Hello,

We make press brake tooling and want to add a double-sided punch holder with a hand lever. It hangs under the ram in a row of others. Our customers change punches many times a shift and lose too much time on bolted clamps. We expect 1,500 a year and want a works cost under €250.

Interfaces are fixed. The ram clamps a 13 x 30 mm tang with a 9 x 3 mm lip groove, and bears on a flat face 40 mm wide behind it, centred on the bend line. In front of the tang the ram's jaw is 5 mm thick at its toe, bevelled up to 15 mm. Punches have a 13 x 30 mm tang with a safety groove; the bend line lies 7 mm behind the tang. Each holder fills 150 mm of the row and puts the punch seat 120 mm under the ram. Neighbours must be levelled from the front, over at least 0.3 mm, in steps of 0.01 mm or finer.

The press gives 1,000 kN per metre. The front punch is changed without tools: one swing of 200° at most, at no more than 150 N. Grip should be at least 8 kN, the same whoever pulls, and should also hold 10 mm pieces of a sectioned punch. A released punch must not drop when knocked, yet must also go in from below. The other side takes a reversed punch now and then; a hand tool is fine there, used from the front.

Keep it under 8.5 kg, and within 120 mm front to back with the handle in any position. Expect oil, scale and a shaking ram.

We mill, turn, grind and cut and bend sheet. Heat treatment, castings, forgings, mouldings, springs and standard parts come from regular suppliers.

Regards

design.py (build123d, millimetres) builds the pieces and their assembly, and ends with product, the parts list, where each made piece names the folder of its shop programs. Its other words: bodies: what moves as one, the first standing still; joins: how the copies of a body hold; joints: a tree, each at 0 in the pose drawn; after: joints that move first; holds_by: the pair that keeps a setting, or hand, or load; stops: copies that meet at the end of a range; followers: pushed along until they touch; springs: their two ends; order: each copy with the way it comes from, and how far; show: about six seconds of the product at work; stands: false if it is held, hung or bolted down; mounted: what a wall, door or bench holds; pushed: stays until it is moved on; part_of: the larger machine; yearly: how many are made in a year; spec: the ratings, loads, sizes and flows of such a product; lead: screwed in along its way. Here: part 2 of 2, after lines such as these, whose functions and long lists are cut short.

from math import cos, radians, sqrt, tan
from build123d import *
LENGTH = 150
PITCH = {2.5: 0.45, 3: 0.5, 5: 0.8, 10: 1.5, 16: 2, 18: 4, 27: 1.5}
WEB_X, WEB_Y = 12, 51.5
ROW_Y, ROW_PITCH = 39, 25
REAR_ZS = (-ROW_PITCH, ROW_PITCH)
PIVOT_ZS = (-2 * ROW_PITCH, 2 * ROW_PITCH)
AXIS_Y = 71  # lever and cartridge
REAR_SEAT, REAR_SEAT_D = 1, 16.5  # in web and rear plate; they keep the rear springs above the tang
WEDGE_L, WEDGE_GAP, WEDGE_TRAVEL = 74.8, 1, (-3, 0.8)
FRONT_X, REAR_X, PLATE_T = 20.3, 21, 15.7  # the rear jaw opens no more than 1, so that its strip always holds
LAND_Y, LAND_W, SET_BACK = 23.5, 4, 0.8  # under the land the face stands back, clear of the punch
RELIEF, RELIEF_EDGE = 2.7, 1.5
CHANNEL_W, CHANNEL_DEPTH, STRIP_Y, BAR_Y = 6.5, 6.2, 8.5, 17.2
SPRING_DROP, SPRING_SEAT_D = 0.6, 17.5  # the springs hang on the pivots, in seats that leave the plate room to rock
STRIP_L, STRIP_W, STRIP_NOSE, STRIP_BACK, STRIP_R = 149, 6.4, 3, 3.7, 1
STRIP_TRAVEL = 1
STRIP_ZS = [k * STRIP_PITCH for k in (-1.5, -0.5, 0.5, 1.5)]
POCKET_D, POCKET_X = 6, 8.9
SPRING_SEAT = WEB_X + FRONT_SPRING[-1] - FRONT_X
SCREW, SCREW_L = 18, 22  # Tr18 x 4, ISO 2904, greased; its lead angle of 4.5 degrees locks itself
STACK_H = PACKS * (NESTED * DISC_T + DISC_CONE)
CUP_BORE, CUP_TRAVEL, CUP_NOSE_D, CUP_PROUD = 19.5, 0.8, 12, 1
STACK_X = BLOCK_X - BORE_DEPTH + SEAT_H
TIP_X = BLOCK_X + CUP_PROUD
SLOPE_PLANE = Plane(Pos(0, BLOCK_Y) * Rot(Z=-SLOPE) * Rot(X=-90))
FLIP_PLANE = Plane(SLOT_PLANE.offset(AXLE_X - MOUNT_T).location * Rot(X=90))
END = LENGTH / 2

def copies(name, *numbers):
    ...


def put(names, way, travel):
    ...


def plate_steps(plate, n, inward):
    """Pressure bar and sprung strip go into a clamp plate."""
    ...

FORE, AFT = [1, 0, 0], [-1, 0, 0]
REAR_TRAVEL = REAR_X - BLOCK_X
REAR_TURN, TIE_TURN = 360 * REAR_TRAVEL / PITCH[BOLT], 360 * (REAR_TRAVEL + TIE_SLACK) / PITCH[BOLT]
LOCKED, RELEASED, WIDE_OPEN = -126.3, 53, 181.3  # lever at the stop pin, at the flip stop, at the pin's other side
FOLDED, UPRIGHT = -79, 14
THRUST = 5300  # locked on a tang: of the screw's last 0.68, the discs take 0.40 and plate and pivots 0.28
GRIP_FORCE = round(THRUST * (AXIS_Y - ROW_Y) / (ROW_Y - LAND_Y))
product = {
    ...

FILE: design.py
    "followers": [
        {"joint": "front jaw", "between": ["Clamp screw-1", "Push cup-1"], "toward": 1},
        {"joint": "rear jaw", "between": ["Rear screw-1", "Body-1"], "toward": -1},
        *[{"joint": f"wedge {n}", "between": [f"Wedge-{n}", f"Dial screw-{n}"], "pushed": True} for n in (1, 2)],
    ],
    "stops": [
        # within this range the raised flip stop meets the grip at RELEASED
        *[{"joint": "lever", "at": at, "between": ["Lever-1", "Stop pin-1"]} for at in (LOCKED, WIDE_OPEN)],
        {"joint": "cup", "at": 0, "between": ["Push cup-1", "Ring nut-1"]},
        {"joint": "cup", "at": CUP_TRAVEL, "between": ["Push cup-1", "Cartridge screw-1"]},
        {"joint": "flip stop", "at": FOLDED, "between": ["Flip stop-1", "Body-1"]},
        {"joint": "flip stop", "at": UPRIGHT, "between": ["Flip stop-1", "Mounting plate-1"]},
        {"joint": "rear jaw", "at": 0, "between": ["Rear stud-1", "Body-1"]},
        {"joint": "rear jaw", "at": REAR_TRAVEL, "between": ["Rear plate-1", "Body-1"]},
        {"joint": "tie screw", "at": TIE_TURN, "between": ["Tie screw, thread lock-1", "Front plate-1"]},
        {"joint": "front strip", "at": 0, "between": ["Strip screw-1", "Front plate-1"]},
        {"joint": "front strip", "at": STRIP_TRAVEL, "between": ["Retaining strip-1", "Front plate-1"]},
        {"joint": "rear strip", "at": 0, "between": ["Strip screw-5", "Rear plate-1"]},
        {"joint": "rear strip", "at": STRIP_TRAVEL, "between": ["Retaining strip-2", "Rear plate-1"]},
        *[{"joint": f"wedge {n}", "at": at, "between": [f"Wedge-{n}", f"Guide pin-{2 * n - k}"]}
          for n in (1, 2) for k, at in enumerate(WEDGE_TRAVEL)],
    ],
    "springs": [
        {"copy": "Disc spring stack-1", "from": ["frame", [STACK_X, AXIS_Y, END]], "to": ["cup", [STACK_X + STACK_H, AXIS_Y, END]]},
        *[{"copy": f"Front spring-{n}", "from": ["frame", [WEB_X, ROW_Y - SPRING_DROP, END + z]],
           "to": ["front jaw", [FRONT_X + SPRING_SEAT, ROW_Y - SPRING_DROP, END + z]]} for n, z in enumerate(PIVOT_ZS, 1)],
        *[{"copy": f"Rear spring-{n}", "from": ["frame", [REAR_SEAT - WEB_X, ROW_Y, END + z]],
           "to": ["rear jaw", [-REAR_X - RELIEF - REAR_SEAT, ROW_Y, END + z]]} for n, z in enumerate(REAR_ZS, 1)],
        *[{"copy": f"Strip spring-{n}", "from": ["front jaw", [FRONT_X + POCKET_X, STRIP_Y, END + z]],
           "to": ["front strip", [FRONT_X + STRIP_BACK, STRIP_Y, END + z]]} for n, z in enumerate(STRIP_ZS, 1)],
        *[{"copy": f"Strip spring-{n}", "from": ["rear jaw", [-REAR_X - POCKET_X, STRIP_Y, END - z]],
           "to": ["rear strip", [-REAR_X - STRIP_BACK, STRIP_Y, END - z]]} for n, z in enumerate(STRIP_ZS, 5)],
    ],
    "order": [
        {"put": ["Body-1"]},
        {"group": "cartridge", "steps": [{"put": ["Cartridge screw-1"]}, put(["Disc spring stack-1"], FORE, 30),
                                         put(["Sliding ring-1"], FORE, 20), put(["Preload nut-1"], FORE, 15)]},
        put(["@cartridge"], FORE, 45), put(["Push cup-1"], FORE, 25), put(["Ring nut-1"], FORE, 15),
        put(copies("Guide pin", 1, 2, 3, 4), SLOPE_PLANE.z_dir, 25),
        {"group": "flip", "steps": [{"put": ["Flip stop-1"]}, put(["Flip axle-1"], FLIP_PLANE.z_dir, 20),
                                    put(["Wave washer-1"], FLIP_PLANE.z_dir, 20)]},
        *[{"group": f"dial {n}", "steps": [{"put": [f"Dial screw-{n}"]}, put([f"Dial plug-{n}"], [0, 1, 0], 10)]} for n in (1, 2)],
        {"group": "mount", "steps": [{"put": ["Mounting plate-1"]}, put(["@flip"], AFT, 35),
                                     *[put([f"@dial {n}"], FORE, 40) for n in (1, 2)],
                                     *[put([f"Wedge-{n}"], [0, -1, 0], 70) for n in (1, 2)]]},
        put(["@mount"], [0, 1, 0], 70), put(copies("Mounting screw", 1, 2), AFT, 60), put(copies("Slotted pin", 1, 2), FORE, 30),
        {"group": "rear", "steps": plate_steps("Rear plate-1", 2, FORE)},
        put(copies("Rear spring", 1, 2), AFT, 30), put(["@rear"], AFT, 30),
        put(["Rear stud-1"], FORE, 65), put(copies("Rear screw", 1, 2), FORE, 75),
        {"group": "front", "steps": [*plate_steps("Front plate-1", 1, AFT), put(["Stop pin-1"], FORE, 15),
                                     {**put(["Clamp screw-1"], FORE, 25), "lead": PITCH[SCREW], "at": [TIP_X, AXIS_Y, END]}]},
        put(copies("Front spring", 1, 2), FORE, 30), put(["@front"], FORE, 30),
        put(copies("Spherical washer", 1, 2), FORE, 15), put(copies("Pivot bolt", 1, 2), FORE, 60),
        put(["Tie screw, thread lock-1"], FORE, 40),
        {"group": "handle", "steps": [{"put": ["Lever-1"]}, put(["Grip-1"], [0, 1, 0], 70)]},  # moulded in place
        put(["@handle"], FORE, 20), put(["Lever washer-1"], FORE, 15), put(["Lever screw-1"], FORE, 20),
    ],
    "show": [
        {"move": {"lever": RELEASED}, "seconds": 0.5},
        {"move": {"flip stop": FOLDED}, "seconds": 0.5},
        {"move": {"lever": WIDE_OPEN}, "seconds": 0.9},
        {"move": {"front strip": STRIP_TRAVEL}, "seconds": 0.3},
        {"move": {"front strip": 0}, "seconds": 0.2},
        {"move": {"lever": LOCKED}, "seconds": 1.8},
        {"move": {"flip stop": 0, "rear screw 1": REAR_TURN, "rear screw 2": REAR_TURN, "dial 1": 360, "dial 2": 360}, "seconds": 1},
        {"move": {"lever": 0, "rear screw 1": 0, "rear screw 2": 0, "dial 1": 0, "dial 2": 0}, "seconds": 1},
    ],
    "spec": {
        "size": [98, 166, LENGTH],
        "grams": 7500,
        "mates": [["Body-1", "Euro clamp"], ["Mounting plate-1", "Euro punch"]],
        # the travel is that of the empty jaw, the torque that on a tang
        "work": [{"drive": "lever", "by": "hand", "out": "front jaw", "travel": 6, "newtons": THRUST * (AXIS_Y - ROW_Y)}],
        "loads": [{"on": "Body-1", "newtons": 1000 * LENGTH, "way": [0, 1, 0], "at": [0, 0, END]},
                  {"on": "Push cup-1", "newtons": THRUST, "way": AFT, "at": [TIP_X, AXIS_Y, END]},
                  {"on": "Front plate-1", "newtons": GRIP_FORCE, "way": FORE, "at": [FRONT_X, LAND_Y, END]},
                  {"joint": "lever", "newtons": 300}],  # a hand's full force; locking takes 9.2 N m, 115 N at 80 from the axis
    },
}
